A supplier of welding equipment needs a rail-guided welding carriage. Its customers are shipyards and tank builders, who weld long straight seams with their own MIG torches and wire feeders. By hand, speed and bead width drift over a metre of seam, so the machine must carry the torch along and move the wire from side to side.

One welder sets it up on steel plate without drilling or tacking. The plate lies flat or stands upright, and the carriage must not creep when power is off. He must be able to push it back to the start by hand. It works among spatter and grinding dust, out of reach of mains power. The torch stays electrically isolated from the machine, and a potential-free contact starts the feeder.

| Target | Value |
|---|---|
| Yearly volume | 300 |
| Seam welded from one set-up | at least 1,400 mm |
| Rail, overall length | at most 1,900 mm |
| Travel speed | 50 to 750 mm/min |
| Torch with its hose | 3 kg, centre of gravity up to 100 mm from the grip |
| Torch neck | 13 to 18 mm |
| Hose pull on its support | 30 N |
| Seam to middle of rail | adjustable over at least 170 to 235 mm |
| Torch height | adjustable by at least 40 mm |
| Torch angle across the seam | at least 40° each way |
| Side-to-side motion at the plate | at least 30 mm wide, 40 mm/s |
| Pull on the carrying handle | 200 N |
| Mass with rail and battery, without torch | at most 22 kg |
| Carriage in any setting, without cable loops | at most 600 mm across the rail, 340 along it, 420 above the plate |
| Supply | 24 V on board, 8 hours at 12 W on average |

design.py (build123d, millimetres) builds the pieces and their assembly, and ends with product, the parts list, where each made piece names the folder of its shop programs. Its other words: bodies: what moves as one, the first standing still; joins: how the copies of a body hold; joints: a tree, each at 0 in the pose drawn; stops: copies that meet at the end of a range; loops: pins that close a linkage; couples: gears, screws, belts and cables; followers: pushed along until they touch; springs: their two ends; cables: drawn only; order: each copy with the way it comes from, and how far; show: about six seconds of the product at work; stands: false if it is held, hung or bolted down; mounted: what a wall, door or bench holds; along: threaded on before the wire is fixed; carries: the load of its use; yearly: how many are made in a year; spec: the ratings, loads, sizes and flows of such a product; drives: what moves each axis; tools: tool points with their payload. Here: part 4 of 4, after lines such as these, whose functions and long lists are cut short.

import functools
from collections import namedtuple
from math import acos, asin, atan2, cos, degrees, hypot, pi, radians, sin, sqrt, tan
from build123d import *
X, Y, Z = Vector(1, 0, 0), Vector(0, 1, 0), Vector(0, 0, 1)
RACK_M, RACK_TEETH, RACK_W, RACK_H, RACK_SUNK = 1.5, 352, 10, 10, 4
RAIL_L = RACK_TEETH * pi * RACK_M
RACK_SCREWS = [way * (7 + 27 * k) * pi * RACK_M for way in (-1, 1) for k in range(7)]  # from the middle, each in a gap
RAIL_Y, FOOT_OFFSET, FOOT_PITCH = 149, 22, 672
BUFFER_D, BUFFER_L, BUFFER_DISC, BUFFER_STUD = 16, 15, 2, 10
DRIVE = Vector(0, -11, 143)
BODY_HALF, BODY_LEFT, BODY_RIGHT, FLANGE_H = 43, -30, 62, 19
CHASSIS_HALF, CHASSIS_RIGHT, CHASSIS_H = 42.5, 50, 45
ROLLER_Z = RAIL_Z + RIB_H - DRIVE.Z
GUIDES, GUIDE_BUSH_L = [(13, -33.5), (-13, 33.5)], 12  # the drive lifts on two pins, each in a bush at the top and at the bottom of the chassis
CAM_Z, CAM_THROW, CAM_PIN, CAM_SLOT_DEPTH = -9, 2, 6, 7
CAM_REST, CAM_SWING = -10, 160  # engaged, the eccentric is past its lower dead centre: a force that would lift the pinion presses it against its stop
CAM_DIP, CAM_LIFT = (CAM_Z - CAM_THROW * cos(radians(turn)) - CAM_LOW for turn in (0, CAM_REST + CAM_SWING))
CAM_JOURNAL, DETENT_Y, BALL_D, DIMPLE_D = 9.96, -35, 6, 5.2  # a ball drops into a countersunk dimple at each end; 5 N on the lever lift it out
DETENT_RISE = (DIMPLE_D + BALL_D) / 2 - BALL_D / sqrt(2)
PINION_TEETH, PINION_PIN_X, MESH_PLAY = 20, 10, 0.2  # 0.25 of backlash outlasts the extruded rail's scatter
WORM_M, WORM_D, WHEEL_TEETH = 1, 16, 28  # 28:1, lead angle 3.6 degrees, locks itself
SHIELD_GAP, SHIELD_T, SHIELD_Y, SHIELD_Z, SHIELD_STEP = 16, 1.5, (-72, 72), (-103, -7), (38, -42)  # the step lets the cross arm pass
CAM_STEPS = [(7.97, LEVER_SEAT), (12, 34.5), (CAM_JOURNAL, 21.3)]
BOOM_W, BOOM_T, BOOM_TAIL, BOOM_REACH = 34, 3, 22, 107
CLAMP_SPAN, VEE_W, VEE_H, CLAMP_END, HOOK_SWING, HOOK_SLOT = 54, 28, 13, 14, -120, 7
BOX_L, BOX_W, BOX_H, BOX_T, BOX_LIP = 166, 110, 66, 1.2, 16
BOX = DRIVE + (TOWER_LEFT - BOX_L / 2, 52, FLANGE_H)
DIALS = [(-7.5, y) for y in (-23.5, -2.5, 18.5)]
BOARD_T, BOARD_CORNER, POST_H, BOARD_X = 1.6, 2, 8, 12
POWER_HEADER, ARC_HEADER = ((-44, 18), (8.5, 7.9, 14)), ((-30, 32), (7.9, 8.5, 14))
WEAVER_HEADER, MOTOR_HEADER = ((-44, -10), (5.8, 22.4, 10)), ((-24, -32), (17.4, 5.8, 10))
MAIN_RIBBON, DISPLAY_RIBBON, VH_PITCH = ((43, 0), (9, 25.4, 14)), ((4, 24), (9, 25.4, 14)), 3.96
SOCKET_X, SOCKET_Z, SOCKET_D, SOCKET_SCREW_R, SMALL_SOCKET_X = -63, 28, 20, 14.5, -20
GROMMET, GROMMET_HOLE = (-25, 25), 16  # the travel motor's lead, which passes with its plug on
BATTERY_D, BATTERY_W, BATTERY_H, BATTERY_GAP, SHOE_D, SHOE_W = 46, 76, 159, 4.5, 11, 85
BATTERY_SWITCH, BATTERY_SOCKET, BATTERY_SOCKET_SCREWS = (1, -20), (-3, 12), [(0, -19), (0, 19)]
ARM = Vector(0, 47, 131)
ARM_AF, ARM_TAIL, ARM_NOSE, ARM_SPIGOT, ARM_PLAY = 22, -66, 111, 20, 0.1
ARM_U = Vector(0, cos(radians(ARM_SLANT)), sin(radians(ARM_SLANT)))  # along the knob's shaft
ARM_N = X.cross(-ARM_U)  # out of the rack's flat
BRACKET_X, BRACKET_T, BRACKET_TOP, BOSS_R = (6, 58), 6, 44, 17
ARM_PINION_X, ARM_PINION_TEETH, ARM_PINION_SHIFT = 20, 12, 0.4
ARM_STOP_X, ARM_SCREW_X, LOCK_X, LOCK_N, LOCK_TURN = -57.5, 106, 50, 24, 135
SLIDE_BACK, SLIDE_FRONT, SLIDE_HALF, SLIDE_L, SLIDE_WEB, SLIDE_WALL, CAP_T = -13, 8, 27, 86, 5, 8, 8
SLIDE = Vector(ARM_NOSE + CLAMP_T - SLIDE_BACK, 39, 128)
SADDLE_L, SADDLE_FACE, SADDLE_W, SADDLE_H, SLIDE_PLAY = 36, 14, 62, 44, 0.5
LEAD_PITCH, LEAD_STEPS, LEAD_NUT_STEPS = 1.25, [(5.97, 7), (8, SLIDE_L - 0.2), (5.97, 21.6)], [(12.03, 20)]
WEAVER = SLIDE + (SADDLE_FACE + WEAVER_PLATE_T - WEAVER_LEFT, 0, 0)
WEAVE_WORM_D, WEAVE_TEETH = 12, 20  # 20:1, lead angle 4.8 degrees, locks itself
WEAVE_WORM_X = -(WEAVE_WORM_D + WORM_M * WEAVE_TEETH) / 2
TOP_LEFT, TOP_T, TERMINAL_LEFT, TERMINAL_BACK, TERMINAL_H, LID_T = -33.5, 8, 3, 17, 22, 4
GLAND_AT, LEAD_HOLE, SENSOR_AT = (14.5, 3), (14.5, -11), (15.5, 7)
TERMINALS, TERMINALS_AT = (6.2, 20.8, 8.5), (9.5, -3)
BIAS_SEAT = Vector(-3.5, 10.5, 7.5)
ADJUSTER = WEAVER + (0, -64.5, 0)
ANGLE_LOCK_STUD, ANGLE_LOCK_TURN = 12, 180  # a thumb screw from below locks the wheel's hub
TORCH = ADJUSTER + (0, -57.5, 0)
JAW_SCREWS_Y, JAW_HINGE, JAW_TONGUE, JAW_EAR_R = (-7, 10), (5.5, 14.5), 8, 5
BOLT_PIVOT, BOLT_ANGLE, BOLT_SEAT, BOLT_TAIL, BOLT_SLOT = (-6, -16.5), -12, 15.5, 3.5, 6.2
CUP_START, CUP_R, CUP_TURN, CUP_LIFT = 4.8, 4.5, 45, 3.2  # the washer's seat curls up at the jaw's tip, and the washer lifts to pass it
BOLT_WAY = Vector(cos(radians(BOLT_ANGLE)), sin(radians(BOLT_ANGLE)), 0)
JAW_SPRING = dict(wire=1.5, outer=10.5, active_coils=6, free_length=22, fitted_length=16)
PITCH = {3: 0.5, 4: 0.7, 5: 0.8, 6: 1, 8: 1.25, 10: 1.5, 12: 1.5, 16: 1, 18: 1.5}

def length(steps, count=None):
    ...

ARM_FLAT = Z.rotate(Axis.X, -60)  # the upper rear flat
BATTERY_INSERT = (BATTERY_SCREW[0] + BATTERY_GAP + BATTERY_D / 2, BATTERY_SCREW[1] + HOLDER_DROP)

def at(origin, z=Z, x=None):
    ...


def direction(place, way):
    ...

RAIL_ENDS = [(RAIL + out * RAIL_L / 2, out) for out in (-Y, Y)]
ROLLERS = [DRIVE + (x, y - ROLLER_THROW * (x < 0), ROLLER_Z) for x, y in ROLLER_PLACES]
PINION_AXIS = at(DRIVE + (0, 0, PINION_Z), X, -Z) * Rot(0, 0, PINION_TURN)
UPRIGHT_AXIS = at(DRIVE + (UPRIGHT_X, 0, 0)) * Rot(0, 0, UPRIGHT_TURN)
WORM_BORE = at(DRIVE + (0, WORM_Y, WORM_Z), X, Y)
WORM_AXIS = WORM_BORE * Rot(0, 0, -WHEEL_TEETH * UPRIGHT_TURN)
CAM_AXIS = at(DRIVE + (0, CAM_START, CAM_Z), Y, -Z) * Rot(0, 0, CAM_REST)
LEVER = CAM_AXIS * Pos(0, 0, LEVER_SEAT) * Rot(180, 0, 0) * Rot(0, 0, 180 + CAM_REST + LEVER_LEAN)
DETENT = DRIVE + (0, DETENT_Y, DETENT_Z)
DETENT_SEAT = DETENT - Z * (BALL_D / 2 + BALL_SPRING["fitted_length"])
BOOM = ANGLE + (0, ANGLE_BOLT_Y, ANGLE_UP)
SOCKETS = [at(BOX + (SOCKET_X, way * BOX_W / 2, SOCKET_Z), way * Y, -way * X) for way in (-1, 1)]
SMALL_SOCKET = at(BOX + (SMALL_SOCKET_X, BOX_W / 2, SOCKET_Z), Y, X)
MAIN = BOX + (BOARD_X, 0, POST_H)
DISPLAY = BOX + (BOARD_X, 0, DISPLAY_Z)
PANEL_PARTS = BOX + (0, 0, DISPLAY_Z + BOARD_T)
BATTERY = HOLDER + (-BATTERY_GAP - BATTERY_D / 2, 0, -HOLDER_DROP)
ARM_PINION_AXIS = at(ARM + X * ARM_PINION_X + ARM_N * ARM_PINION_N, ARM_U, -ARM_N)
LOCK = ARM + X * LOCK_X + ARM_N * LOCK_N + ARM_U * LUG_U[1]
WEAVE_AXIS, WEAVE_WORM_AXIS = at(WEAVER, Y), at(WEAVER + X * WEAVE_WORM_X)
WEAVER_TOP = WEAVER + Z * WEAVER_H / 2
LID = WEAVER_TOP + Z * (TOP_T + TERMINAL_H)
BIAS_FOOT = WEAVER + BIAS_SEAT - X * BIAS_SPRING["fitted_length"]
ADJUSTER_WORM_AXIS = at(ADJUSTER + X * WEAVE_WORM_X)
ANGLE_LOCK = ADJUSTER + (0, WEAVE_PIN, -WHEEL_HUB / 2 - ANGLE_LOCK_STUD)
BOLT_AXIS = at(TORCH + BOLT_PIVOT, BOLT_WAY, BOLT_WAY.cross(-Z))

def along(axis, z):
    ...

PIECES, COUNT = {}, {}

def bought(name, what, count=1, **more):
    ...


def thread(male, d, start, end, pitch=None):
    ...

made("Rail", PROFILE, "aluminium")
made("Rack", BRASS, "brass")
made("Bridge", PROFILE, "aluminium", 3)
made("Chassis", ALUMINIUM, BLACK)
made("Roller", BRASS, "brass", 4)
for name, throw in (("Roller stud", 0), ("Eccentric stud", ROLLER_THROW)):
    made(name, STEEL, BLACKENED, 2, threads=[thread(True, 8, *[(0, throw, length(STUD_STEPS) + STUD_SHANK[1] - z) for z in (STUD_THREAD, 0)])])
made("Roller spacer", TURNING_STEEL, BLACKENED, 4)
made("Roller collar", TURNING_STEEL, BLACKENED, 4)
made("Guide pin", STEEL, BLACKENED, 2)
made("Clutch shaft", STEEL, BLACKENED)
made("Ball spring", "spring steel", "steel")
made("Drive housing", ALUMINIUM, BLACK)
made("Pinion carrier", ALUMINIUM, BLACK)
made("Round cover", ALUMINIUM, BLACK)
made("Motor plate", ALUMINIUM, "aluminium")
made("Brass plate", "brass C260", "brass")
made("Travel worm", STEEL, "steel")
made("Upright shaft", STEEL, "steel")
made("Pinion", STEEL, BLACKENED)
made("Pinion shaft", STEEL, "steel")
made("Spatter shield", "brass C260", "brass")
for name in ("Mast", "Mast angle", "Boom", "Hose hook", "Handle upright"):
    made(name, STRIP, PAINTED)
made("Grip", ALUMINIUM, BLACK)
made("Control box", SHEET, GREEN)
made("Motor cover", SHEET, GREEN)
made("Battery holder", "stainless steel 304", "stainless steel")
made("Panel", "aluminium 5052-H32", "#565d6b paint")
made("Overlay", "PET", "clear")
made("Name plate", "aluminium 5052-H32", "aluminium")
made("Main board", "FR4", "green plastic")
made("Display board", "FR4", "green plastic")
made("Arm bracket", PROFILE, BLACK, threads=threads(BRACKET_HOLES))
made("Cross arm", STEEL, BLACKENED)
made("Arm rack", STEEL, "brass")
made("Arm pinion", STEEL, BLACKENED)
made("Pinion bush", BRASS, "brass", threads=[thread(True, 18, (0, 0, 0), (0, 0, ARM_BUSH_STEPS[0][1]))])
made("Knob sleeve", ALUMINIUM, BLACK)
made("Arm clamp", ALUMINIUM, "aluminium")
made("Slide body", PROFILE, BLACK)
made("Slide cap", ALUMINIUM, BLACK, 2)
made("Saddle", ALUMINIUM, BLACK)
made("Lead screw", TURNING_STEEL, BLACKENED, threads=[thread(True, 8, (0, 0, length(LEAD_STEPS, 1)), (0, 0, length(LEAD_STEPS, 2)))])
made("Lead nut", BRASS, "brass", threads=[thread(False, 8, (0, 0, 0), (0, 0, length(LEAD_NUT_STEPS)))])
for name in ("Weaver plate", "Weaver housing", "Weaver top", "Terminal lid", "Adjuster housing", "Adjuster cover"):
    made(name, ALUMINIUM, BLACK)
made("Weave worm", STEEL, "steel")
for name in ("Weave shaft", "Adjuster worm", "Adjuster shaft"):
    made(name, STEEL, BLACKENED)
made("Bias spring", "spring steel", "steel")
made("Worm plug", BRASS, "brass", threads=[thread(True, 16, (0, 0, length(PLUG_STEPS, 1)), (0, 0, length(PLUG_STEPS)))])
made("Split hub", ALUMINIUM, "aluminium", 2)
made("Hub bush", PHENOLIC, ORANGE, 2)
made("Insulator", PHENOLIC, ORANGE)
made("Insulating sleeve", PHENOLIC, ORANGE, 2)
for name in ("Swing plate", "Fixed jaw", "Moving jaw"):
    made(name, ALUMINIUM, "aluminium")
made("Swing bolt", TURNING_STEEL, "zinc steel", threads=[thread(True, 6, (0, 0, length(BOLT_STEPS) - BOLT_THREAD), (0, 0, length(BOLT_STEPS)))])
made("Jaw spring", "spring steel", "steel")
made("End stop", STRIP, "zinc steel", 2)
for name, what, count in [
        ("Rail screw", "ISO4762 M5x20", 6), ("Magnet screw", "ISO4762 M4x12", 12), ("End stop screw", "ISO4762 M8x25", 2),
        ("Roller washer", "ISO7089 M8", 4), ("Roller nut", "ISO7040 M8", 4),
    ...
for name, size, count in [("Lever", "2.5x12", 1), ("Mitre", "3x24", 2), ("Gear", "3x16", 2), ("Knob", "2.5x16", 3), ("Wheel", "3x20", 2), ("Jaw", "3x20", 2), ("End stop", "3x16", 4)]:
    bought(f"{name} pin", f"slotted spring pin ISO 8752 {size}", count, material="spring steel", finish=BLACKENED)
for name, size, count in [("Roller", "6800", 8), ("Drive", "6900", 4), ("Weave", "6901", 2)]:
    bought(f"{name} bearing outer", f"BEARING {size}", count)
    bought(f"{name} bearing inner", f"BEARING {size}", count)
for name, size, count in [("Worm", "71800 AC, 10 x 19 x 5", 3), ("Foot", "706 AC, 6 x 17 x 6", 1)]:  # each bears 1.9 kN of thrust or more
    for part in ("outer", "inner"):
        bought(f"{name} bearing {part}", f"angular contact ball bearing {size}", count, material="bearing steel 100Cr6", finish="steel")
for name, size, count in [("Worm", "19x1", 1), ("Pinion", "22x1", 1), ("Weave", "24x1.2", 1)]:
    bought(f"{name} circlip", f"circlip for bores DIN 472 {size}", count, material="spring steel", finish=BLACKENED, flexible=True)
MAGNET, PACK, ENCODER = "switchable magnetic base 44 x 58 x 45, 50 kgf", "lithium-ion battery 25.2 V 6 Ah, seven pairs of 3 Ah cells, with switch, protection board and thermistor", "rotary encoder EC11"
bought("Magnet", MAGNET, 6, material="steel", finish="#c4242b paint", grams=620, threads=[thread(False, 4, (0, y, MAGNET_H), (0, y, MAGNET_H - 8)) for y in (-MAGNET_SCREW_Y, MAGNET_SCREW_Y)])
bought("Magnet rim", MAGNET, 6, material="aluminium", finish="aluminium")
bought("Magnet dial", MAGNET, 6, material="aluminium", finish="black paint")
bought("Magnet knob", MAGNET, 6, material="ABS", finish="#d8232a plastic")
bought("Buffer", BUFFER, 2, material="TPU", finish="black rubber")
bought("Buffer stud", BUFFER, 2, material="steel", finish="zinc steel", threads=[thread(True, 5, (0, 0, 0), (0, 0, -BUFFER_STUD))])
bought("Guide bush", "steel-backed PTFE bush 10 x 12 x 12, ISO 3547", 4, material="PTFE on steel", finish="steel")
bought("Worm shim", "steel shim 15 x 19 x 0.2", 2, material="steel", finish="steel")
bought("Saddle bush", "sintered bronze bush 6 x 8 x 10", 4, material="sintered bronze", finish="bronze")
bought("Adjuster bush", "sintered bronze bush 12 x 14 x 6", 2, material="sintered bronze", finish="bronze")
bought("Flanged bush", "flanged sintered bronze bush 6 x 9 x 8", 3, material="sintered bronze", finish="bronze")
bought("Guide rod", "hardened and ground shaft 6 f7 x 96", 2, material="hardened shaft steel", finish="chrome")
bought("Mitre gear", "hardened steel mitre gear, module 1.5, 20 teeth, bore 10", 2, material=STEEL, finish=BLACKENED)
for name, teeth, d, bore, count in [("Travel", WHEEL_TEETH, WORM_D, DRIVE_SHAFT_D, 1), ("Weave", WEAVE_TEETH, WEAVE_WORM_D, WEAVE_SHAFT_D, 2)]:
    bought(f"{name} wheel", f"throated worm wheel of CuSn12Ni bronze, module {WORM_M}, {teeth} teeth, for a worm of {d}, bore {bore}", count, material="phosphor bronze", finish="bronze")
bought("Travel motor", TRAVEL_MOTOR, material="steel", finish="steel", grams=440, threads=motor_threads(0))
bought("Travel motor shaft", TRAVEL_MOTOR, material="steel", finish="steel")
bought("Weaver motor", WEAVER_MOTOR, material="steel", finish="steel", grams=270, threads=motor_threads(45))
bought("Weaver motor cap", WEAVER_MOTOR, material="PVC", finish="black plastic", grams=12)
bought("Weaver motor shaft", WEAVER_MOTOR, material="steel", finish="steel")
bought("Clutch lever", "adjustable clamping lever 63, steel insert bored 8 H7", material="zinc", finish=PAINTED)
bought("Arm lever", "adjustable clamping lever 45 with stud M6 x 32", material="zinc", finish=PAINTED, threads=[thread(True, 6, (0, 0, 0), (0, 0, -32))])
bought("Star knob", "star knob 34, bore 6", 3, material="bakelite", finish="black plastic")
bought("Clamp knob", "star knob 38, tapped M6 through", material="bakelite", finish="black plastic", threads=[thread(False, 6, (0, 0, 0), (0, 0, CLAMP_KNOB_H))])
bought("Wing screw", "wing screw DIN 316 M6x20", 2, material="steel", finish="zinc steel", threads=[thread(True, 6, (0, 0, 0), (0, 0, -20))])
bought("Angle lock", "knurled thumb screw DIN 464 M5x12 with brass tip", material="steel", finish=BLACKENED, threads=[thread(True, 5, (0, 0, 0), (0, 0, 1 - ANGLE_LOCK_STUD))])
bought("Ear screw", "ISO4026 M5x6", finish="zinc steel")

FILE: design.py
bought("Arm screw", "ISO4026 M4x4", finish="zinc steel")
bought("Wing washer", "large washer ISO 7093 M6", 2, material="steel", finish="zinc steel")
bought("Shield standoff", "hexagon standoff M4 x 16, male and female", 4, material="brass", finish="brass", threads=[thread(True, 4, (0, 0, 0), (0, 0, -6)), thread(False, 4, (0, 0, SHIELD_GAP), (0, 0, SHIELD_GAP - 8))])
bought("Rack screw", "ISO10642 M4x25", len(RACK_SCREWS))
bought("Lid screw", "ISO4762 M3x10", 4)
bought("Arm rack screw", "ISO4762 M3x20", 5)
bought("Cable gland", "GLAND M12", finish="black plastic")
bought("Lid grommet", "rubber grommet 3 x 6", material="rubber", finish="black rubber")
bought("Grommet", "split rubber grommet 5 x 16", material="rubber", finish="black rubber")
for name, poles in (("Weaver", 8), ("Power", 2)):
    bought(f"{name} socket", f"flanged round socket GX20, {poles} poles, 5 A", material="zinc", finish="chrome", grams=28, threads=[thread(True, SOCKET_D, (0, 0, 3), (0, 0, 15), 1)])
    bought(f"{name} plug", f"round plug GX20 with boot, {poles} poles, 5 A", material="zinc", finish="chrome", grams=36, threads=[thread(False, SOCKET_D, (0, 0, 6), (0, 0, 15), 1)])
    bought(f"{name} boot", PIECES[f"{name} plug"]["bought"], material="rubber", finish="black rubber")
    bought(f"{name} socket cap", "tethered rubber dust cap GX20", material="rubber", finish="black rubber")
bought("Arc socket", "round socket GX12, 2 poles, 5 A", material="zinc", finish="chrome", grams=8, threads=[thread(True, 12, (0, 0, 0), (0, 0, -11), 1)])
bought("Arc socket cap", "tethered rubber dust cap GX12", material="rubber", finish="black rubber")
bought("Power header", "keyed header with plug JST VH, 2 poles, 10 A", 2, material="PA6", finish="white plastic")
bought("Weaver header", "keyed header with plug JST XH, 8 poles, 3 A", material="PA6", finish="white plastic")
bought("Motor header", "keyed header with plug JST XH, 6 poles, 3 A", material="PA6", finish="white plastic")
bought("Ribbon header", "keyed box header with plug, 14 poles", 2, material="PA6", finish="black plastic")
bought("Terminal block", "screw terminal block, 8 poles at 2.54, 6 A", material="PA6", finish="green plastic")
bought("Home sensor", "linear Hall sensor 5 V in a 5 mm barrel, three leads", material="brass", finish="chrome", grams=4)
bought("Readout", "LED readout, three digits of 9 mm, common cathode", 4, material="PC", finish="#a8868a plastic")
bought("Digit", "LED readout, one digit of 9 mm, common cathode", material="PC", finish="#a8868a plastic")
bought("Key", "tactile key 12 x 12 with grey cap", 3, material="ABS", finish="#a3adb8 plastic")
bought("Weld key", "tactile key 12 x 12 with green cap", material="ABS", finish="#3fbf9f plastic")
bought("Encoder", ENCODER, 3, material="zinc", finish="steel", grams=4)
bought("Encoder shaft", ENCODER, 3, material="aluminium", finish="aluminium")
bought("Dial knob", "aluminium knob 15 x 17 for a 6 mm knurled shaft", 3, material="aluminium", finish="gold")
bought("Battery case", PACK, material="aluminium", finish="aluminium", threads=[thread(False, 4, (BATTERY_INSERT[0], way * SHOE_W / 2, BATTERY_INSERT[1]), (BATTERY_INSERT[0], way * (SHOE_W / 2 - 5.2), BATTERY_INSERT[1])) for way in (-1, 1)])
bought("Battery cells", PACK, material="steel", finish="blue plastic", grams=770)
bought("Battery switch", PACK, material="PA6", finish="black plastic")
bought("Battery socket", "flanged battery socket, 2 poles, 10 A", material="PA6", finish="black plastic")
bought("Battery plug", "angled battery plug, 2 poles, 10 A", material="PVC", finish="black plastic")


def copies(names):
    """All copies of the pieces named in a list with commas; a name with a number is that one copy."""
    names = [name.strip() for name in names.split(",")]
    return [copy for name in names for copy in ([f"{name}-{k + 1}" for k in range(COUNT[name])] if name in COUNT else [name])]


def some(name, *numbers):
    return ", ".join(f"{name}-{k}" for k in numbers)


def bearing(name, k):
    return f"{name} bearing outer-{k}, {name} bearing inner-{k}"


def joined(how, names, to):
    return [[copy, to, how] for copy in copies(names)]


def paired(how, names, others):
    return [[a, b, how] for a, b in zip(copies(names), copies(others))]


def put(names, way=None, travel=30, **more):
    step = {"put": [names] if names.startswith("@") else copies(names), **more}
    return {**step, "from": list(way), "travel": travel} if way else step


def group(name, steps, way=None, travel=30, **more):
    return [{"group": name, "steps": steps}, put("@" + name, way, travel, **more)]


def joint(name, kind, on, moves, point, axis, span=None, **more):
    return {"name": name, "type": kind, "on": on, "moves": moves, "at": list(point), "axis": list(axis), **({"range": span} if span else {}), **more}


def cable(d, *through, finish="black rubber"):
    return {"d": d, "finish": finish, "through": [[body, list(point), list(way)] for body, point, way in through]}


BODIES = {
    "rail": copies("Rail"),
    "chassis": copies("Chassis, Roller bearing inner, Roller stud, Eccentric stud, Roller spacer, Roller collar, Roller washer, Roller nut, Ear screw, Guide bush, Cheek screw, Keeper, Keeper plug, Ball spring, Ball screw plug"),
    **{f"roller {k}": copies(f"Roller-{k}, {some('Roller bearing outer', 2 * k - 1, 2 * k)}") for k in range(1, 5)},
    "clutch": copies("Clutch shaft, Clutch lever, Lever pin"),
    "detent": copies("Clutch ball"),
    "drive": copies(
        "Drive housing, Pinion carrier, Guide pin, Carrier dowel, Carrier screw, Motor plate, Travel motor, Travel motor screw, Motor plate screw, Worm bearing outer-1, Worm bearing outer-2,"
        "Worm shim-1, Worm circlip, Grease plug-1, Brass plate, Brass plate screw, Drive bearing outer, Round cover, Round cover screw, Pinion circlip, Shield standoff, Spatter shield, Shield screw,"
        "Mast, Handle upright, Upright washer, Upright screw, Mast angle, Boom, Boom nut, Mast bolt, Mast nut, Grip, Grip bolt, Grip washer, Cap nut,"
        "Control box, Box dowel, Box screw, Floor screw, Panel nut, Holder nut, Main board post, Main board, Main board screw, Power header, Weaver header, Motor header, Ribbon header, Panel, Overlay, Panel screw,"
        "Display post, Display board, Display screw, Readout, Digit, Weld key, Key, Encoder, Weaver socket, Power socket, Weaver socket cap, Power socket cap, Socket screw, Weaver plug, Power plug,"
        "Weaver boot, Power boot, Arc socket, Arc socket nut, Arc socket cap, Grommet, Name plate, Name plate screw, Motor cover, Motor cover screw, Battery holder, Holder screw,"
        "Battery case, Battery cells, Battery switch, Battery socket, Battery socket screw, Battery plug, Battery screw, Arm bracket, Bracket screw, Pinion bush"),
    "travel worm": copies("Travel worm, Travel motor shaft, Worm set screw-1, Worm bearing inner-1, Worm bearing inner-2"),
    "upright shaft": copies("Upright shaft, Travel wheel, Gear pin-1, Mitre gear-1, Mitre pin-1, Drive bearing inner-1, Drive bearing inner-2"),
    "pinion": copies("Pinion shaft, Pinion, Gear pin-2, Mitre gear-2, Mitre pin-2, Drive bearing inner-3, Drive bearing inner-4"),
    **{f"dial {k}": copies(f"Encoder shaft-{k}, Dial knob-{k}") for k in range(1, 4)},
    "hose hook": copies("Hose hook"),
    **{f"wing screw {k}": copies(f"Wing screw-{k}, Wing washer-{k}") for k in (1, 2)},
    "arm knob": copies("Arm pinion, Knob sleeve, Star knob-1, Knob pin-1"),
    "arm lever": copies("Arm lever"),
    "arm": copies("Cross arm, Arm rack, Arm rack screw, Arm stop, Arm screw, Arm clamp, Arm clamp screw, Slide body, Slide body screw, Slide cap, Cap dowel, Slide cap screw, Flanged bush-1, Flanged bush-2, Guide rod"),
    "height knob": copies("Lead screw, Thrust washer, Star knob-2, Knob pin-2"),
    "weaver": copies(
        "Saddle, Saddle bush, Lead nut, Weaver plate, Saddle screw, Weaver housing, Weaver screw, Weaver top, Weaver top screw, Weaver motor, Weaver motor cap, Weaver motor screw, Worm bearing outer-3,"
        "Top dowel, Worm shim-2, Grease plug-2, Bias spring, Bias plug, Foot bearing outer, Weave bearing outer, Weave circlip, Home sensor, Terminal block, Terminal lid, Lid screw, Lid grommet, Cable gland"),
    "weave worm": copies("Weave worm, Weaver motor shaft, Worm set screw-2, Worm bearing inner-3, Foot bearing inner"),
    "pendulum": copies(
        "Weave shaft, Weave wheel-1, Wheel pin-1, Weave bearing inner, Home magnet, Split hub-1, Hub bush-1, Pinch screw-1, Hub screw, Adjuster housing, Adjuster cover,"
        "Adjuster cover screw, Adjuster bush, Flanged bush-3, Worm plug, Plug screw"),
    "angle knob": copies("Adjuster worm, Star knob-3, Knob pin-3"),
    "angle lock": copies("Angle lock"),
    "torch clamp": copies("Adjuster shaft, Weave wheel-2, Wheel pin-2, Split hub-2, Hub bush-2, Pinch screw-2, Swing plate, Swing plate screw, Insulator, Insulating sleeve, Jaw screw, Fixed jaw, Jaw pin-2"),
    "jaw": copies("Moving jaw, Jaw pin-1"),
    "swing bolt": copies("Swing bolt"),
    "jaw washer": copies("Spring washer-1, Jaw spring"),
    "clamp knob": copies("Clamp knob, Spring washer-2"),
}

# Inner rings, bushes and dowels are drawn at their nominal size; their k5 shafts, r7 and m6 outsides give the interference
JOINS = [
    *[["Roller bearing outer-%d" % k, "Roller-%d" % ((k + 1) // 2), "press"] for k in range(1, 9)],
    *[[f"End stop pin-{k}", f"End stop-{(k + 1) // 2}", "press"] for k in range(1, 5)],
    *joined("press", "Guide bush", "Chassis-1"),
    ["Lever pin-1", "Clutch shaft-1", "press"],
    # Thread locker on the set screws
    *joined("glue", "Keeper plug, Ball screw plug, Cheek screw, Ear screw", "Chassis-1"),
    *paired("glue", "Worm set screw, Plug screw, Bias plug, Arm screw", "Travel worm, Weave worm, Adjuster housing, Weaver housing, Cross arm"),
    *joined("press", "Guide pin, Carrier dowel, Box dowel, Worm bearing outer-1, Worm bearing outer-2, Drive bearing outer-1", "Drive housing-1"),
    ["Drive bearing outer-2", "Round cover-1", "press"],
    *joined("press", some("Drive bearing outer", 3, 4), "Pinion carrier-1"),
    *paired("snap", "Worm circlip, Pinion circlip, Weave circlip", "Drive housing, Pinion carrier, Weaver housing"),
    *joined("press", some("Worm bearing inner", 1, 2), "Travel worm-1"),
    *joined("press", some("Drive bearing inner", 1, 2) + ", Gear pin-1, Mitre pin-1", "Upright shaft-1"),
    *joined("press", some("Drive bearing inner", 3, 4) + ", Gear pin-2, Mitre pin-2", "Pinion shaft-1"),
    *joined("press", "Panel nut, Holder nut, Main board post", "Control box-1"),  # clinched
    *paired("snap", "Grommet, Lid grommet", "Control box, Terminal lid"),
    *joined("press", "Boom nut", "Boom-1"),  # clinched
    *joined("press", "Display post", "Panel-1"),  # clinched
    ["Overlay-1", "Panel-1", "glue"],
    *joined("solder", "Power header, Weaver header, Motor header, Ribbon header-1", "Main board-1"),
    *joined("solder", "Readout, Digit, Weld key, Key, Encoder, Ribbon header-2", "Display board-1"),
    *paired("press", "Dial knob", "Encoder shaft"),
    *paired("press", "Arc socket cap, Battery plug", "Arc socket, Battery socket"),  # pushed on and pulled off by hand
    *paired("press", "Knob pin", "Arm pinion, Lead screw, Adjuster worm"),
    ["Arm clamp-1", "Cross arm-1", "clamp"],
    *paired("press", "Flanged bush", "Slide cap, Adjuster housing"),
    *joined("press", "Cap dowel", "Slide body-1"),
    *joined("press", "Lead nut, Saddle bush", "Saddle-1"),
    ["Worm bearing outer-3", "Weaver top-1", "press"],
    *joined("press", "Top dowel, Foot bearing outer, Weave bearing outer", "Weaver housing-1"),
    *joined("press", "Worm bearing inner-3, Foot bearing inner", "Weave worm-1"),
    *joined("press", "Weave bearing inner, Wheel pin-1", "Weave shaft-1"),
    ["Home magnet-1", "Weave shaft-1", "glue"],
    *joined("glue", "Home sensor, Terminal block", "Weaver top-1"),  # the block stands on a strip of board, and that is bonded
    *paired("clamp", "Split hub", "Hub bush"),
    *paired("clamp", "Hub bush", "Weave shaft, Adjuster shaft"),
    *paired("press", "Adjuster bush", "Adjuster housing, Adjuster cover"),
    ["Wheel pin-2", "Adjuster shaft-1", "press"],
    *paired("press", "Jaw pin", "Moving jaw, Fixed jaw"),
]

UPRIGHT_PIN_WAY, PINION_PIN_WAY, KNOB_PIN_WAY = (direction(axis, Y) for axis in (UPRIGHT_AXIS, PINION_AXIS, ARM_PINION_AXIS))
RUN_ON = RAIL_L / 2 - RAIL_Y + DRIVE.Y + 70
WORM_LEAD = pi * WORM_M  # a throated wheel goes in first, and its worm is screwed in past it
CHASSIS_STEPS = [put("Chassis"), put(some("Guide bush", 1, 2), Z), put(some("Guide bush", 3, 4), -Z), put("Ear screw", -X)]
for k, stud in enumerate(copies("Eccentric stud, Roller stud"), 1):
    CHASSIS_STEPS += group(f"roller {k}", [
        put(f"Roller-{k}"), put(bearing("Roller", 2 * k - 1), -Z), put(f"Roller spacer-{k}", Z), put(bearing("Roller", 2 * k), Z), put(stud, -Z, 50), put(f"Roller collar-{k}", Z)], -Z)
CHASSIS_STEPS += [put("Roller washer", Z, 50), put("Roller nut", Z, 50), put("Clutch ball", -Z, 40), put("Ball spring", -Z, 40), put("Ball screw plug", -Z)]
DRIVE_STEPS = [
    put("Drive housing"), put("Guide pin, Carrier dowel", -Z), put("Box dowel", Z), put(bearing("Drive", 1), Z, 70),
    *group("upright shaft", [put("Upright shaft"), put("Travel wheel", Z, 40), put("Gear pin-1", UPRIGHT_PIN_WAY)], Z, 95),
    *group("round cover", [put("Round cover"), put(bearing("Drive", 2), -Z)], Z), put("Round cover screw", Z),
    *group("travel worm", [put("Travel worm"), put(bearing("Worm", 1), -X), put("Worm set screw-1", direction(WORM_AXIS, Y))], -X, 50, lead=WORM_LEAD, at=list(WORM_BORE.position)),
    put(bearing("Worm", 2), X), put("Worm circlip", X), put("Worm shim-1", -X),
    *group("travel motor", [put("Travel motor, Travel motor shaft"), put("Motor plate", X), put("Travel motor screw", X)], -X),
    put("Motor plate screw", -X), put("Grease plug-1", Z), put("Brass plate", X), put("Brass plate screw", X),
    put("Mitre gear-1", -Z), put("Mitre pin-1", UPRIGHT_PIN_WAY),
    *group("carrier", [put("Pinion carrier"), put(bearing("Drive", 3), X, 85)], -Z, 40), put("Carrier screw", -Z, 45),
    put("Mitre gear-2", -Z, 40), put("Pinion", path=[[1.5, 0, 0], [0, 0, -40]]), put("Pinion shaft", X, 85), put("Gear pin-2, Mitre pin-2", PINION_PIN_WAY),
    put(bearing("Drive", 4), X), put("Pinion circlip", X)]
BOX_STEPS = [
    put("Control box"), *[put(some("Panel nut", k, k + 1), path=[[0, 0, -5], [way * 25, 0, 0], [0, 0, 25]]) for k, way in ((1, 1), (3, -1))],
    put(some("Holder nut", 2, 4), path=[[30, 0, 0], [0, 0, 70]]), put(some("Holder nut", 1, 3), path=[[30, 0, 0], [0, 0, 70]]), put("Main board post", -Z, 15), put("Grommet", -Y, 10),
    put("Weaver socket cap", -Y), put("Power socket cap", Y), put("Weaver socket", -Y, 60), put("Power socket", Y, 60),
    put(some("Socket screw", 1, 2, 3), -Y, 60), put(some("Socket screw", 4, 5, 6), Y, 60), put("Arc socket", Y), put("Arc socket nut", -Y, 15),
    put("Name plate", Y), put("Name plate screw", Y)]
PANEL_STEPS = [
    put("Panel"), put("Display post", Z), put("Overlay", Z),
    *group("display board", [put("Display board"), put("Readout, Digit, Weld key, Key", Z), *[put(f"Encoder-{k}, Encoder shaft-{k}", Z) for k in range(1, 4)], put("Ribbon header-2", -Z)], -Z),
    put("Display screw", -Z), put("Dial knob", Z)]
SLIDE_STEPS = [
    put("Slide body"), put(some("Cap dowel", 1, 2), Z), put(some("Cap dowel", 3, 4), -Z), put("Arm clamp", -X), put("Slide body screw", X),
    *group("lower cap", [put("Slide cap-2"), put("Flanged bush-2", Z)], -Z), put(some("Slide cap screw", 1, 2, 3, 4), -Z),
    *group("saddle", [put("Saddle"), put(some("Saddle bush", 1, 2), Z), put(some("Saddle bush", 3, 4), -Z), put("Lead nut", -Z), put("Lead screw", Z, 80)], Z, 100), put("Guide rod", Z, 100),
    *group("upper cap", [put("Slide cap-1"), put("Flanged bush-1", -Z)], Z), put(some("Slide cap screw", 5, 6, 7, 8), Z),
    put("Thrust washer", Z), put("Star knob-2", Z), put("Knob pin-2", Y)]

WEAVER_STEPS = [
    put("Weaver housing"), put("Top dowel", Z), put(bearing("Foot", 1), Z, 45), put(bearing("Weave", 2), -Y, 50),
    *group("weave shaft", [put("Weave shaft"), put("Home magnet", X), put("Weave wheel-1", -Y, 60), put("Wheel pin-1", Z)], -Y, 50),
    put(bearing("Weave", 1), -Y, 45), put("Weave circlip", -Y, 45),
    *group("weave worm", [put("Weave worm"), put(bearing("Worm", 3), Z), put("Worm set screw-2", Y)], Z, 45, lead=WORM_LEAD, at=list(WEAVE_WORM_AXIS.position)), put("Worm shim-2", Z),
    *group("weaver top", [put("Weaver top"), put("Weaver motor, Weaver motor cap, Weaver motor shaft", Z), put("Weaver motor screw", -Z), put("Terminal block", Z)], Z),
    put("Weaver top screw", Z, 100), put("Grease plug-2", Y), put("Bias spring", -X, 40), put("Bias plug", -X), put("Weaver plate", -X), put("Weaver screw", -X),
    put("Home sensor", Z, 60), put("Terminal lid", Z), put("Lid screw", Z), put("Lid grommet", Z), put("Cable gland", Z)]
ADJUSTER_STEPS = [
    put("Adjuster housing"), put("Adjuster bush-1", Y), put("Flanged bush-3", Z, 50),
    *group("adjuster shaft", [put("Adjuster shaft"), put("Weave wheel-2", Y), put("Wheel pin-2", X)], -Y, 35),
    put("Adjuster worm", Z, 50, lead=WORM_LEAD, at=list(ADJUSTER_WORM_AXIS.position)), put("Worm plug", Z), put("Plug screw", -X), put("Angle lock", -Z),
    *group("adjuster cover", [put("Adjuster cover"), put("Adjuster bush-2", Y)], -Y, 40), put("Adjuster cover screw", -Y),
    put("Star knob-3", Z), put("Knob pin-3", -Y), *group("weaver hub", [put("Split hub-1"), put("Hub bush-1", Y)], Y), put("Hub screw", Y)]
CLAMP_STEPS = [
    put("Fixed jaw"), put("Moving jaw", X), put("Jaw pin-1", Z), put("Swing bolt", -Y), put("Jaw pin-2", Z),
    put("Spring washer-1", BOLT_WAY, 55), put("Jaw spring", BOLT_WAY, 55), put("Spring washer-2", BOLT_WAY, 40), put("Clamp knob", BOLT_WAY, 35),
    put("Insulator", -X), put("Swing plate", -X), put("Insulating sleeve", -X), put("Jaw screw", -X),
    *group("clamp hub", [put("Split hub-2"), put("Hub bush-2", Y)], Y), put("Swing plate screw", -X)]
RAIL_STEPS = [
    put("Rail"), put("Rack", Z), put("Rack screw", -Z), put("Bridge", -Z), put("Rail screw", -Z),
    *[put(f"Magnet-{k}, Magnet rim-{k}, Magnet dial-{k}, Magnet knob-{k}", X * (-1) ** k) for k in range(1, 7)], put("Magnet screw", Z)]
STOP_STEPS = []
for k, (_, out) in enumerate(RAIL_ENDS, 1):
    STOP_STEPS += [
        *group(f"end stop {k}", [put(f"End stop-{k}"), put(some("End stop pin", 2 * k - 1, 2 * k), -out), put(f"Buffer-{k}, Buffer stud-{k}", -out)], out), put(f"End stop screw-{k}", out)]
ORDER = [
    *RAIL_STEPS,
    *group("chassis", CHASSIS_STEPS, -Y, RUN_ON),
    *STOP_STEPS,
    *group("drive", DRIVE_STEPS, Z, 55), put("Cheek screw", X),
    *group("clutch", [put("Clutch shaft"), put("Clutch lever", -Y), put("Lever pin", direction(LEVER, Y))], -Y, 35, aside={"Clutch ball-1": [0, 0, -DETENT_RISE]}),
    put("Keeper", -X, 45), put("Keeper plug", -X),
    put("Arm bracket", Y), put("Bracket screw", Y),
    *group("arm", [put("Cross arm"), put("Arm rack", ARM_N), put("Arm rack screw", -ARM_N), put("Arm screw", direction(at(ARM, -ARM_N), ARM_FLAT))], X, 135), put("Arm stop", -ARM_N),
    put("Arm pinion", ARM_U, 40), put("Pinion bush", ARM_U, 90), put("Knob sleeve", ARM_U, 65), put("Star knob-1", ARM_U), put("Knob pin-1", KNOB_PIN_WAY), put("Arm lever", ARM_U, 40),
    put("Shield standoff", X), put("Spatter shield", X), put("Shield screw", X),
    *group("box", BOX_STEPS, Z, 70), put("Box screw", -X, 180), put("Floor screw", Z, 75),
    *group("main board", [put("Main board"), put("Power header, Weaver header, Motor header, Ribbon header-1", Z)], path=[[0, 0, 5], [0, -4, 0], [0, 0, 70]]), put("Main board screw", Z, 65),
    *group("panel", PANEL_STEPS, Z), put("Panel screw", Z), put("Motor cover", -Y, 45), put("Motor cover screw", Z),
    put("Battery holder", -X), put("Holder screw", -X), put("Battery case, Battery cells, Battery switch", -X), put("Battery socket", Z), put("Battery socket screw", Z), put("Battery screw-1", -Y), put("Battery screw-2", Y),
    *group("handle", [put("Handle upright"), put("Grip", -Y), put("Grip bolt", -Y, 115), put("Grip washer", Y), put("Cap nut", Y)], Z),
    put(some("Upright washer", 5, 6, 7, 8), Y), put(some("Upright screw", 5, 6, 7, 8), Y),
    *group("mast", [
        put("Mast"), put("Mast angle", Y), put("Mast bolt-1", -Y), put("Mast nut-1", Y), *group("boom", [put("Boom"), put("Boom nut", -Z, 10)], Z), put("Mast bolt-2", Z), put("Mast nut-2", -Z, 20),
        put("Hose hook", Z), put("Wing washer", Z), put("Wing screw", Z)], -Y),
    put(some("Upright washer", 1, 2, 3, 4), -Y), put(some("Upright screw", 1, 2, 3, 4), -Y),
    *group("slide", SLIDE_STEPS, X), put("Arm clamp screw", Z), *group("weaver", WEAVER_STEPS, X), put("Saddle screw", X, 80),
    *group("adjuster", ADJUSTER_STEPS, -Y), put("Pinch screw-1", X), *group("torch clamp", CLAMP_STEPS, -Y), put("Pinch screw-2", X),
    put("Weaver plug, Weaver boot", -Y), put("Power plug, Power boot", Y), put("Arc socket cap", Y), put("Battery plug", Z),
]

# Electrics
#   24 V: battery cells, protection board, rocker switch (it cuts everything), battery lead (2 x 0.75 mm2), power socket, J1 and the 4 A fuse of the main board.
#   Full, the battery gives 29.4 V: D5 lets 30 V stand, the main board's parts bear 50 V, the relay coils and the weaver motor's driver 30 V.
#   24 V for the motors, 3.2 A peak: through relay K1; R10 holds the charging current of C5 to 11 A, and the controller sees a welded contact on the motors' rail.
#   The start and stop key flips latch U4, whose transistor Q3 lies in the return of both relay coils: it stops motors and arc without the controller, and is off when power comes back.
#   5 V, 1 A: converter U1, for the controller, the readouts, the Hall encoder and the home sensor.
#   Travel motor (0.9 A, 2 A peak) and its Hall encoder: H-bridge U3 (3.6 A), J3, six cores through the grommet.
#   Against an end stop U3 holds that motor to its peak current and the Hall pulses cease: within 0.5 s the controller drops K1 and K2, which ends travel, weave and arc.
#   Weaver motor (0.6 A, 1.2 A peak; driver under its cap; speed, direction, brake, Hall pulses) and home sensor: J2, weaver socket, eight cores, terminal block.
#   Each signal of the two motor cables enters through a resistor and a capacitor; D5 clamps the 24 V rail.
#   Arc on: dry contact of relay K2 (3 A), J4, arc socket. Keys, dials and readouts: J5, ribbon, display board.
#   Neither axis has a brake: both worms lock themselves.
def header(place):
    return MAIN + (*place[0], BOARD_T + place[1][2])


GLAND_TOP = LID + (*GLAND_AT, LID_T + 22)
PLUG_LEAD, PLUG_WAY = BATTERY + (BATTERY_SOCKET[0] - 2, BATTERY_SOCKET[1] + 6, BATTERY_H + 29), Vector(-0.3, 0.45, 1).normalized()
CABLES = [
    cable(7, ("drive", along(SOCKETS[0], 25).position, -Y), ("drive", along(SOCKETS[0], 72).position, -Y), ("drive", (-140, -148, 222), (0.25, -0.1, 1)),
          ("drive", (-107, -112, 283), (0.55, 0.65, 0.55)), ("drive", (-44, 6, 335), (0.45, 0.88, 0.12)), ("drive", BOOM + (0, BOOM_REACH + CLAMP_SPAN / 2, -3), (1, 0.25, 0)),
          ("drive", (77, 74, 336), (1, -0.22, -0.22)), ("drive", (130, 58, 316), (0.82, -0.25, -0.5)), ("weaver", GLAND_TOP + (-24, 3, 52), (0.6, -0.1, -0.8)), ("weaver", GLAND_TOP, -Z), ("weaver", GLAND_TOP - Z * 40, -Z)),
    cable(6, ("drive", PLUG_LEAD, PLUG_WAY), ("drive", PLUG_LEAD + PLUG_WAY * 28, PLUG_WAY), ("drive", (-216, 122, 337), (0.05, 0.9, 0.4)), ("drive", (-177, 183, 285), (0.35, 0.25, -0.9)),
          ("drive", (-159, 190, 220), (0.15, -0.05, -1)), ("drive", along(SOCKETS[1], 70).position, -Y), ("drive", along(SOCKETS[1], 25).position, -Y)),
    cable(2, ("drive", BATTERY + (10, -8, BATTERY_H - 22.4), Z), ("drive", BATTERY + (*BATTERY_SWITCH, BATTERY_H - 17) + X * 3.9, -X), finish="red rubber"),
    cable(2, ("drive", BATTERY + (*BATTERY_SWITCH, BATTERY_H - 14) + Y * 2.4, Y), ("drive", BATTERY + (*BATTERY_SOCKET, BATTERY_H - 12) - Y * 11, Y), finish="red rubber"),
    cable(2, ("drive", BATTERY + (*BATTERY_SOCKET, BATTERY_H - 22.4), Z), ("drive", BATTERY + (*BATTERY_SOCKET, BATTERY_H - 15), Z)),
    cable(3.5, ("drive", along(SOCKETS[1], -12).position, -Y), ("drive", BOX + (-50, 22, 40), (0.8, -0.3, 0.5)), ("drive", header(POWER_HEADER), -Z)),
    cable(4, ("drive", along(SOCKETS[0], -12).position, Y), ("drive", BOX + (-52, -17, 38), (0.7, 0.5, 0.4)), ("drive", header(WEAVER_HEADER), -Z)),
    cable(2.5, ("drive", along(SMALL_SOCKET, -11).position, -Y), ("drive", header(ARC_HEADER), -Z)),
    cable(4, ("drive", BOX + (GROMMET[0], -BOX_W / 2 - 3, GROMMET[1]), Y), ("drive", BOX + (GROMMET[0], 4 - BOX_W / 2, GROMMET[1]), Y), ("drive", BOX + (-20, -36, 38), (0.4, 0.8, 0.2)), ("drive", header(MOTOR_HEADER), -Z)),
    cable(1, ("drive", header(MAIN_RIBBON), Z), ("drive", BOX + (36, 12, 34), (-0.85, 0.5, 0)), ("drive", DISPLAY + (*DISPLAY_RIBBON[0], -14), Z), finish="grey rubber"),
    cable(3, ("weaver", LID + (LEAD_HOLE[0] - 0.3, LEAD_HOLE[1], 5 - TERMINAL_H), Z), ("weaver", LID + (*LEAD_HOLE, 10), Z), ("weaver", LID + (WEAVE_WORM_X + 15, -6.5, 27), (-0.9, 0.35, 0.2))),
    *[cable(1, ("weaver", WEAVER + (SENSOR_AT[0] + x, SENSOR_AT[1], 31), Z), ("weaver", WEAVER_TOP + (TERMINALS_AT[0] + TERMINALS[0] / 2, -2 * x - 4, TOP_T + 4), -X), finish=f"{colour} rubber")
      for x, colour in ((-1.2, "red"), (0, "yellow"), (1.2, "black"))],
]

ARM_IN, ARM_OUT = BODY_RIGHT - ARM_NOSE, BRACKET_X[0] - ARM_STOP_X - 3.5
WING_TURNS, HOOK_BACK = 19 * 360, degrees(asin((BOOM_W / 2 + 3) / CLAMP_SPAN)) - HOOK_SWING - 360
HEIGHT = (SLIDE_L - SADDLE_L) / 2
TRAVEL = [RAIL_Y - DRIVE.Y + way * (RAIL_L / 2 - BUFFER_L - CHASSIS_HALF) for way in (-1, 1)]
product = {
    "name": "Rail-guided welding carriage with pendulum weaver",
    "yearly": 300,
    "pieces": PIECES,
    "bodies": BODIES,
    "joins": JOINS,
    "joints": [
        joint("travel", "slide", "rail", "chassis", DRIVE + Z * ROLLER_Z, Y, TRAVEL),  # from buffer to buffer
        *[joint(f"roller {k + 1}", "hinge", "chassis", f"roller {k + 1}", point, Z) for k, point in enumerate(ROLLERS)],
        joint("clutch", "hinge", "chassis", "clutch", DRIVE + (0, -32, CAM_Z), Y, [0, CAM_SWING], holds_by=["Clutch ball-1", "Clutch shaft-1"]),
        joint("detent", "slide", "chassis", "detent", DETENT, Z, [-DETENT_RISE, 0]),
        joint("lift", "slide", "chassis", "drive", DRIVE + GUIDES[0], Z, [CAM_DIP, CAM_LIFT]),
        joint("pinion", "hinge", "drive", "pinion", PINION_AXIS.position, X),
        joint("upright shaft", "hinge", "drive", "upright shaft", UPRIGHT_AXIS.position, Z),
        joint("travel worm", "hinge", "drive", "travel worm", WORM_AXIS.position, X),
        *[joint(f"dial {k + 1}", "hinge", "drive", f"dial {k + 1}", PANEL_PARTS + (*point, 8), Z) for k, point in enumerate(DIALS)],
        *[joint(f"wing screw {k + 1}", "screw", "drive", f"wing screw {k + 1}", BOOM + Y * (BOOM_REACH + k * CLAMP_SPAN), Z, [0, WING_TURNS], pitch=1, comes_out=True) for k in (0, 1)],
        joint("hose hook", "hinge", "drive", "hose hook", BOOM + Y * BOOM_REACH, Z, [HOOK_BACK, -HOOK_SWING], after={"wing screw 1": 360, "wing screw 2": 1440}, holds_by=["Wing washer-1", "Hose hook-1"]),
        joint("arm lock", "screw", "drive", "arm lever", LOCK, ARM_U, [0, LOCK_TURN], pitch=1),  # one stroke frees the arm; set back on its teeth, the lever unscrews further
        joint("cross arm", "slide", "drive", "arm", ARM + X * 32, X, [ARM_IN, ARM_OUT], after={"arm lock": LOCK_TURN}, holds_by=["Arm bracket-1", "Cross arm-1"]),
        joint("arm knob", "hinge", "drive", "arm knob", ARM_PINION_AXIS.position, ARM_U),
        joint("height", "slide", "arm", "weaver", SLIDE, Z, [-HEIGHT, HEIGHT]),
        joint("height knob", "hinge", "arm", "height knob", SLIDE, Z),
        joint("weave", "hinge", "weaver", "pendulum", WEAVER, Y, [-10, 10]),
        joint("weave worm", "hinge", "weaver", "weave worm", WEAVE_WORM_AXIS.position, Z),
        joint("angle lock", "screw", "pendulum", "angle lock", ANGLE_LOCK, -Z, [0, 13 * 360], pitch=PITCH[5], comes_out=True),
        joint("torch angle", "hinge", "pendulum", "torch clamp", ADJUSTER, Y, [-45, 45], after={"angle lock": ANGLE_LOCK_TURN}, holds_by=["Angle lock-1", "Weave wheel-2"]),  # the working range; the worm has no stop, and winds on until the torch meets something
        joint("angle knob", "hinge", "pendulum", "angle knob", ADJUSTER_WORM_AXIS.position, Z),
        joint("swing bolt", "hinge", "torch clamp", "swing bolt", BOLT_AXIS.position, -Z, [0, 75], after={"clamp knob": 1800}, holds_by=["Spring washer-1", "Moving jaw-1"]),  # round a torch it also leans inward
        joint("clamp knob", "screw", "swing bolt", "clamp knob", BOLT_AXIS.position, BOLT_WAY, [-360, 1800], pitch=1, holds_by=["Clamp knob-1", "Swing bolt-1"]),  # the spring's working stroke; the knob winds on until the coils close, and right off its bolt
        joint("jaw washer", "slide", "swing bolt", "jaw washer", along(BOLT_AXIS, BOLT_SEAT).position, BOLT_WAY, [0, CUP_LIFT]),
        joint("jaw", "hinge", "torch clamp", "jaw", TORCH + JAW_HINGE, Z, [0, 86], after={"clamp knob": 1800, "swing bolt": 75}, holds_by=["Spring washer-1", "Moving jaw-1"]),
    ],
    "stops": [
        *[{"joint": "travel", "at": end, "between": ["Chassis-1", f"Buffer-{k}"]} for k, end in enumerate(TRAVEL, 1)],
        {"joint": "clutch", "at": 0, "between": ["Clutch shaft-1", "Keeper-1"]},
        {"joint": "clutch", "at": CAM_SWING, "between": ["Clutch shaft-1", "Keeper-1"]},
        *[{"joint": "hose hook", "at": end, "between": ["Hose hook-1", "Wing screw-2"]} for end in (HOOK_BACK, -HOOK_SWING)],
        {"joint": "cross arm", "at": ARM_IN, "between": ["Arm clamp-1", "Drive housing-1"]},
        {"joint": "cross arm", "at": ARM_OUT, "between": ["Arm stop-1", "Arm bracket-1"]},
        {"joint": "height", "at": HEIGHT, "between": ["Saddle-1", "Slide cap-1"]},
        {"joint": "height", "at": -HEIGHT, "between": ["Saddle-1", "Slide cap-2"]},
        {"joint": "jaw", "at": 0, "between": ["Moving jaw-1", "Fixed jaw-1"]},
    ],
    "loops": [{"between": ["drive", "clutch"], "type": "slot", "at": list((CAM_AXIS * Pos(CAM_THROW, 0, length(CAM_STEPS) + 3)).position), "axis": list(Y), "along": list(X)}],
    "couples": [
        {"follows": "pinion", "drive": "travel", "ratio": -degrees(2 / (RACK_M * PINION_TEETH)), "between": ["Pinion-1", "Rack-1"]},
        {"follows": "upright shaft", "drive": "pinion", "ratio": -1, "between": ["Mitre gear-1", "Mitre gear-2"]},
        {"follows": "travel worm", "drive": "upright shaft", "ratio": -WHEEL_TEETH, "between": ["Travel worm-1", "Travel wheel-1"]},
        *[{"follows": f"roller {k}", "drive": "travel", "between": [f"Roller-{k}", "Rail-1"], "friction": True} for k in range(1, 5)],
        {"follows": "arm knob", "drive": "cross arm", "ratio": degrees(2 / ARM_PINION_TEETH), "between": ["Arm pinion-1", "Arm rack-1"]},
        {"follows": "height knob", "drive": "height", "ratio": -360 / LEAD_PITCH, "between": ["Lead screw-1", "Lead nut-1"]},
        {"follows": "weave worm", "drive": "weave", "ratio": -WEAVE_TEETH, "between": ["Weave worm-1", "Weave wheel-1"]},
        {"follows": "angle knob", "drive": "torch angle", "ratio": -WEAVE_TEETH, "between": ["Adjuster worm-1", "Weave wheel-2"]},
    ],
    "followers": [
        {"joint": "detent", "between": ["Clutch ball-1", "Clutch shaft-1"], "toward": 1},
        {"joint": "jaw washer", "between": ["Spring washer-1", "Moving jaw-1"], "toward": -1},
    ],
    "springs": [
        {"copy": "Ball spring-1", "from": ["chassis", list(DETENT_SEAT)], "to": ["detent", list(DETENT - Z * BALL_D / 2)]},
        {"copy": "Bias spring-1", "from": ["weaver", list(BIAS_FOOT)], "to": ["pendulum", list(WEAVER + BIAS_SEAT)]},
        {"copy": "Jaw spring-1", "from": ["jaw washer", list(along(BOLT_AXIS, BOLT_SEAT + 1.6).position)], "to": ["clamp knob", list(along(BOLT_AXIS, BOLT_SEAT + 1.6 + JAW_SPRING["fitted_length"]).position)]},
    ],
    # Travel: 0.04 N m x 14 x 28, at 32% in all, on a pitch radius of 15. Weave: 0.019 N m x 51 x 20, at 30%.
    "drives": [
        {"joint": "travel", "by": ["Travel motor-1", "Travel motor shaft-1"], "rated": 300, "peak": 600, "speed": 14.4},
        {"joint": "weave", "by": ["Weaver motor-1", "Weaver motor shaft-1"], "rated": 4, "peak": 8, "speed": 29},
    ],
    "tools": [{"on": "Fixed jaw-1", "at": list(TORCH), "payload_kg": 3}],
    "carries": [{"on": ["Fixed jaw-1"], "newtons": 30}],
    "cables": CABLES,
    "order": ORDER,
    "stands": False,
    "mounted": copies("Magnet"),
    "show": [
        {"move": {"arm lock": LOCK_TURN, "angle lock": ANGLE_LOCK_TURN}, "seconds": 0.3},
        {"move": {"cross arm": 25, "height": -18, "torch angle": -20}, "seconds": 1},
        {"move": {"arm lock": 0, "angle lock": 0}, "seconds": 0.3},
        *[{"move": {"travel": 12 * (k + 1), "weave": 10 * (-1) ** k}, "seconds": 0.85, "steady": True} for k in range(5)],
        {"move": {"weave": 0, "height": 20, "travel": 70}, "seconds": 0.8},
    ],
    "spec": {"grams": 19200, "volts": 24, "watts": 12, "run_hours": 8,
             "loads": [{"on": "Grip-1", "newtons": 200, "way": [0, 0, 1]}, {"on": "Boom-1", "newtons": 30, "way": [0, 0, -1]}, {"joint": "clutch", "newtons": 150}]},
}
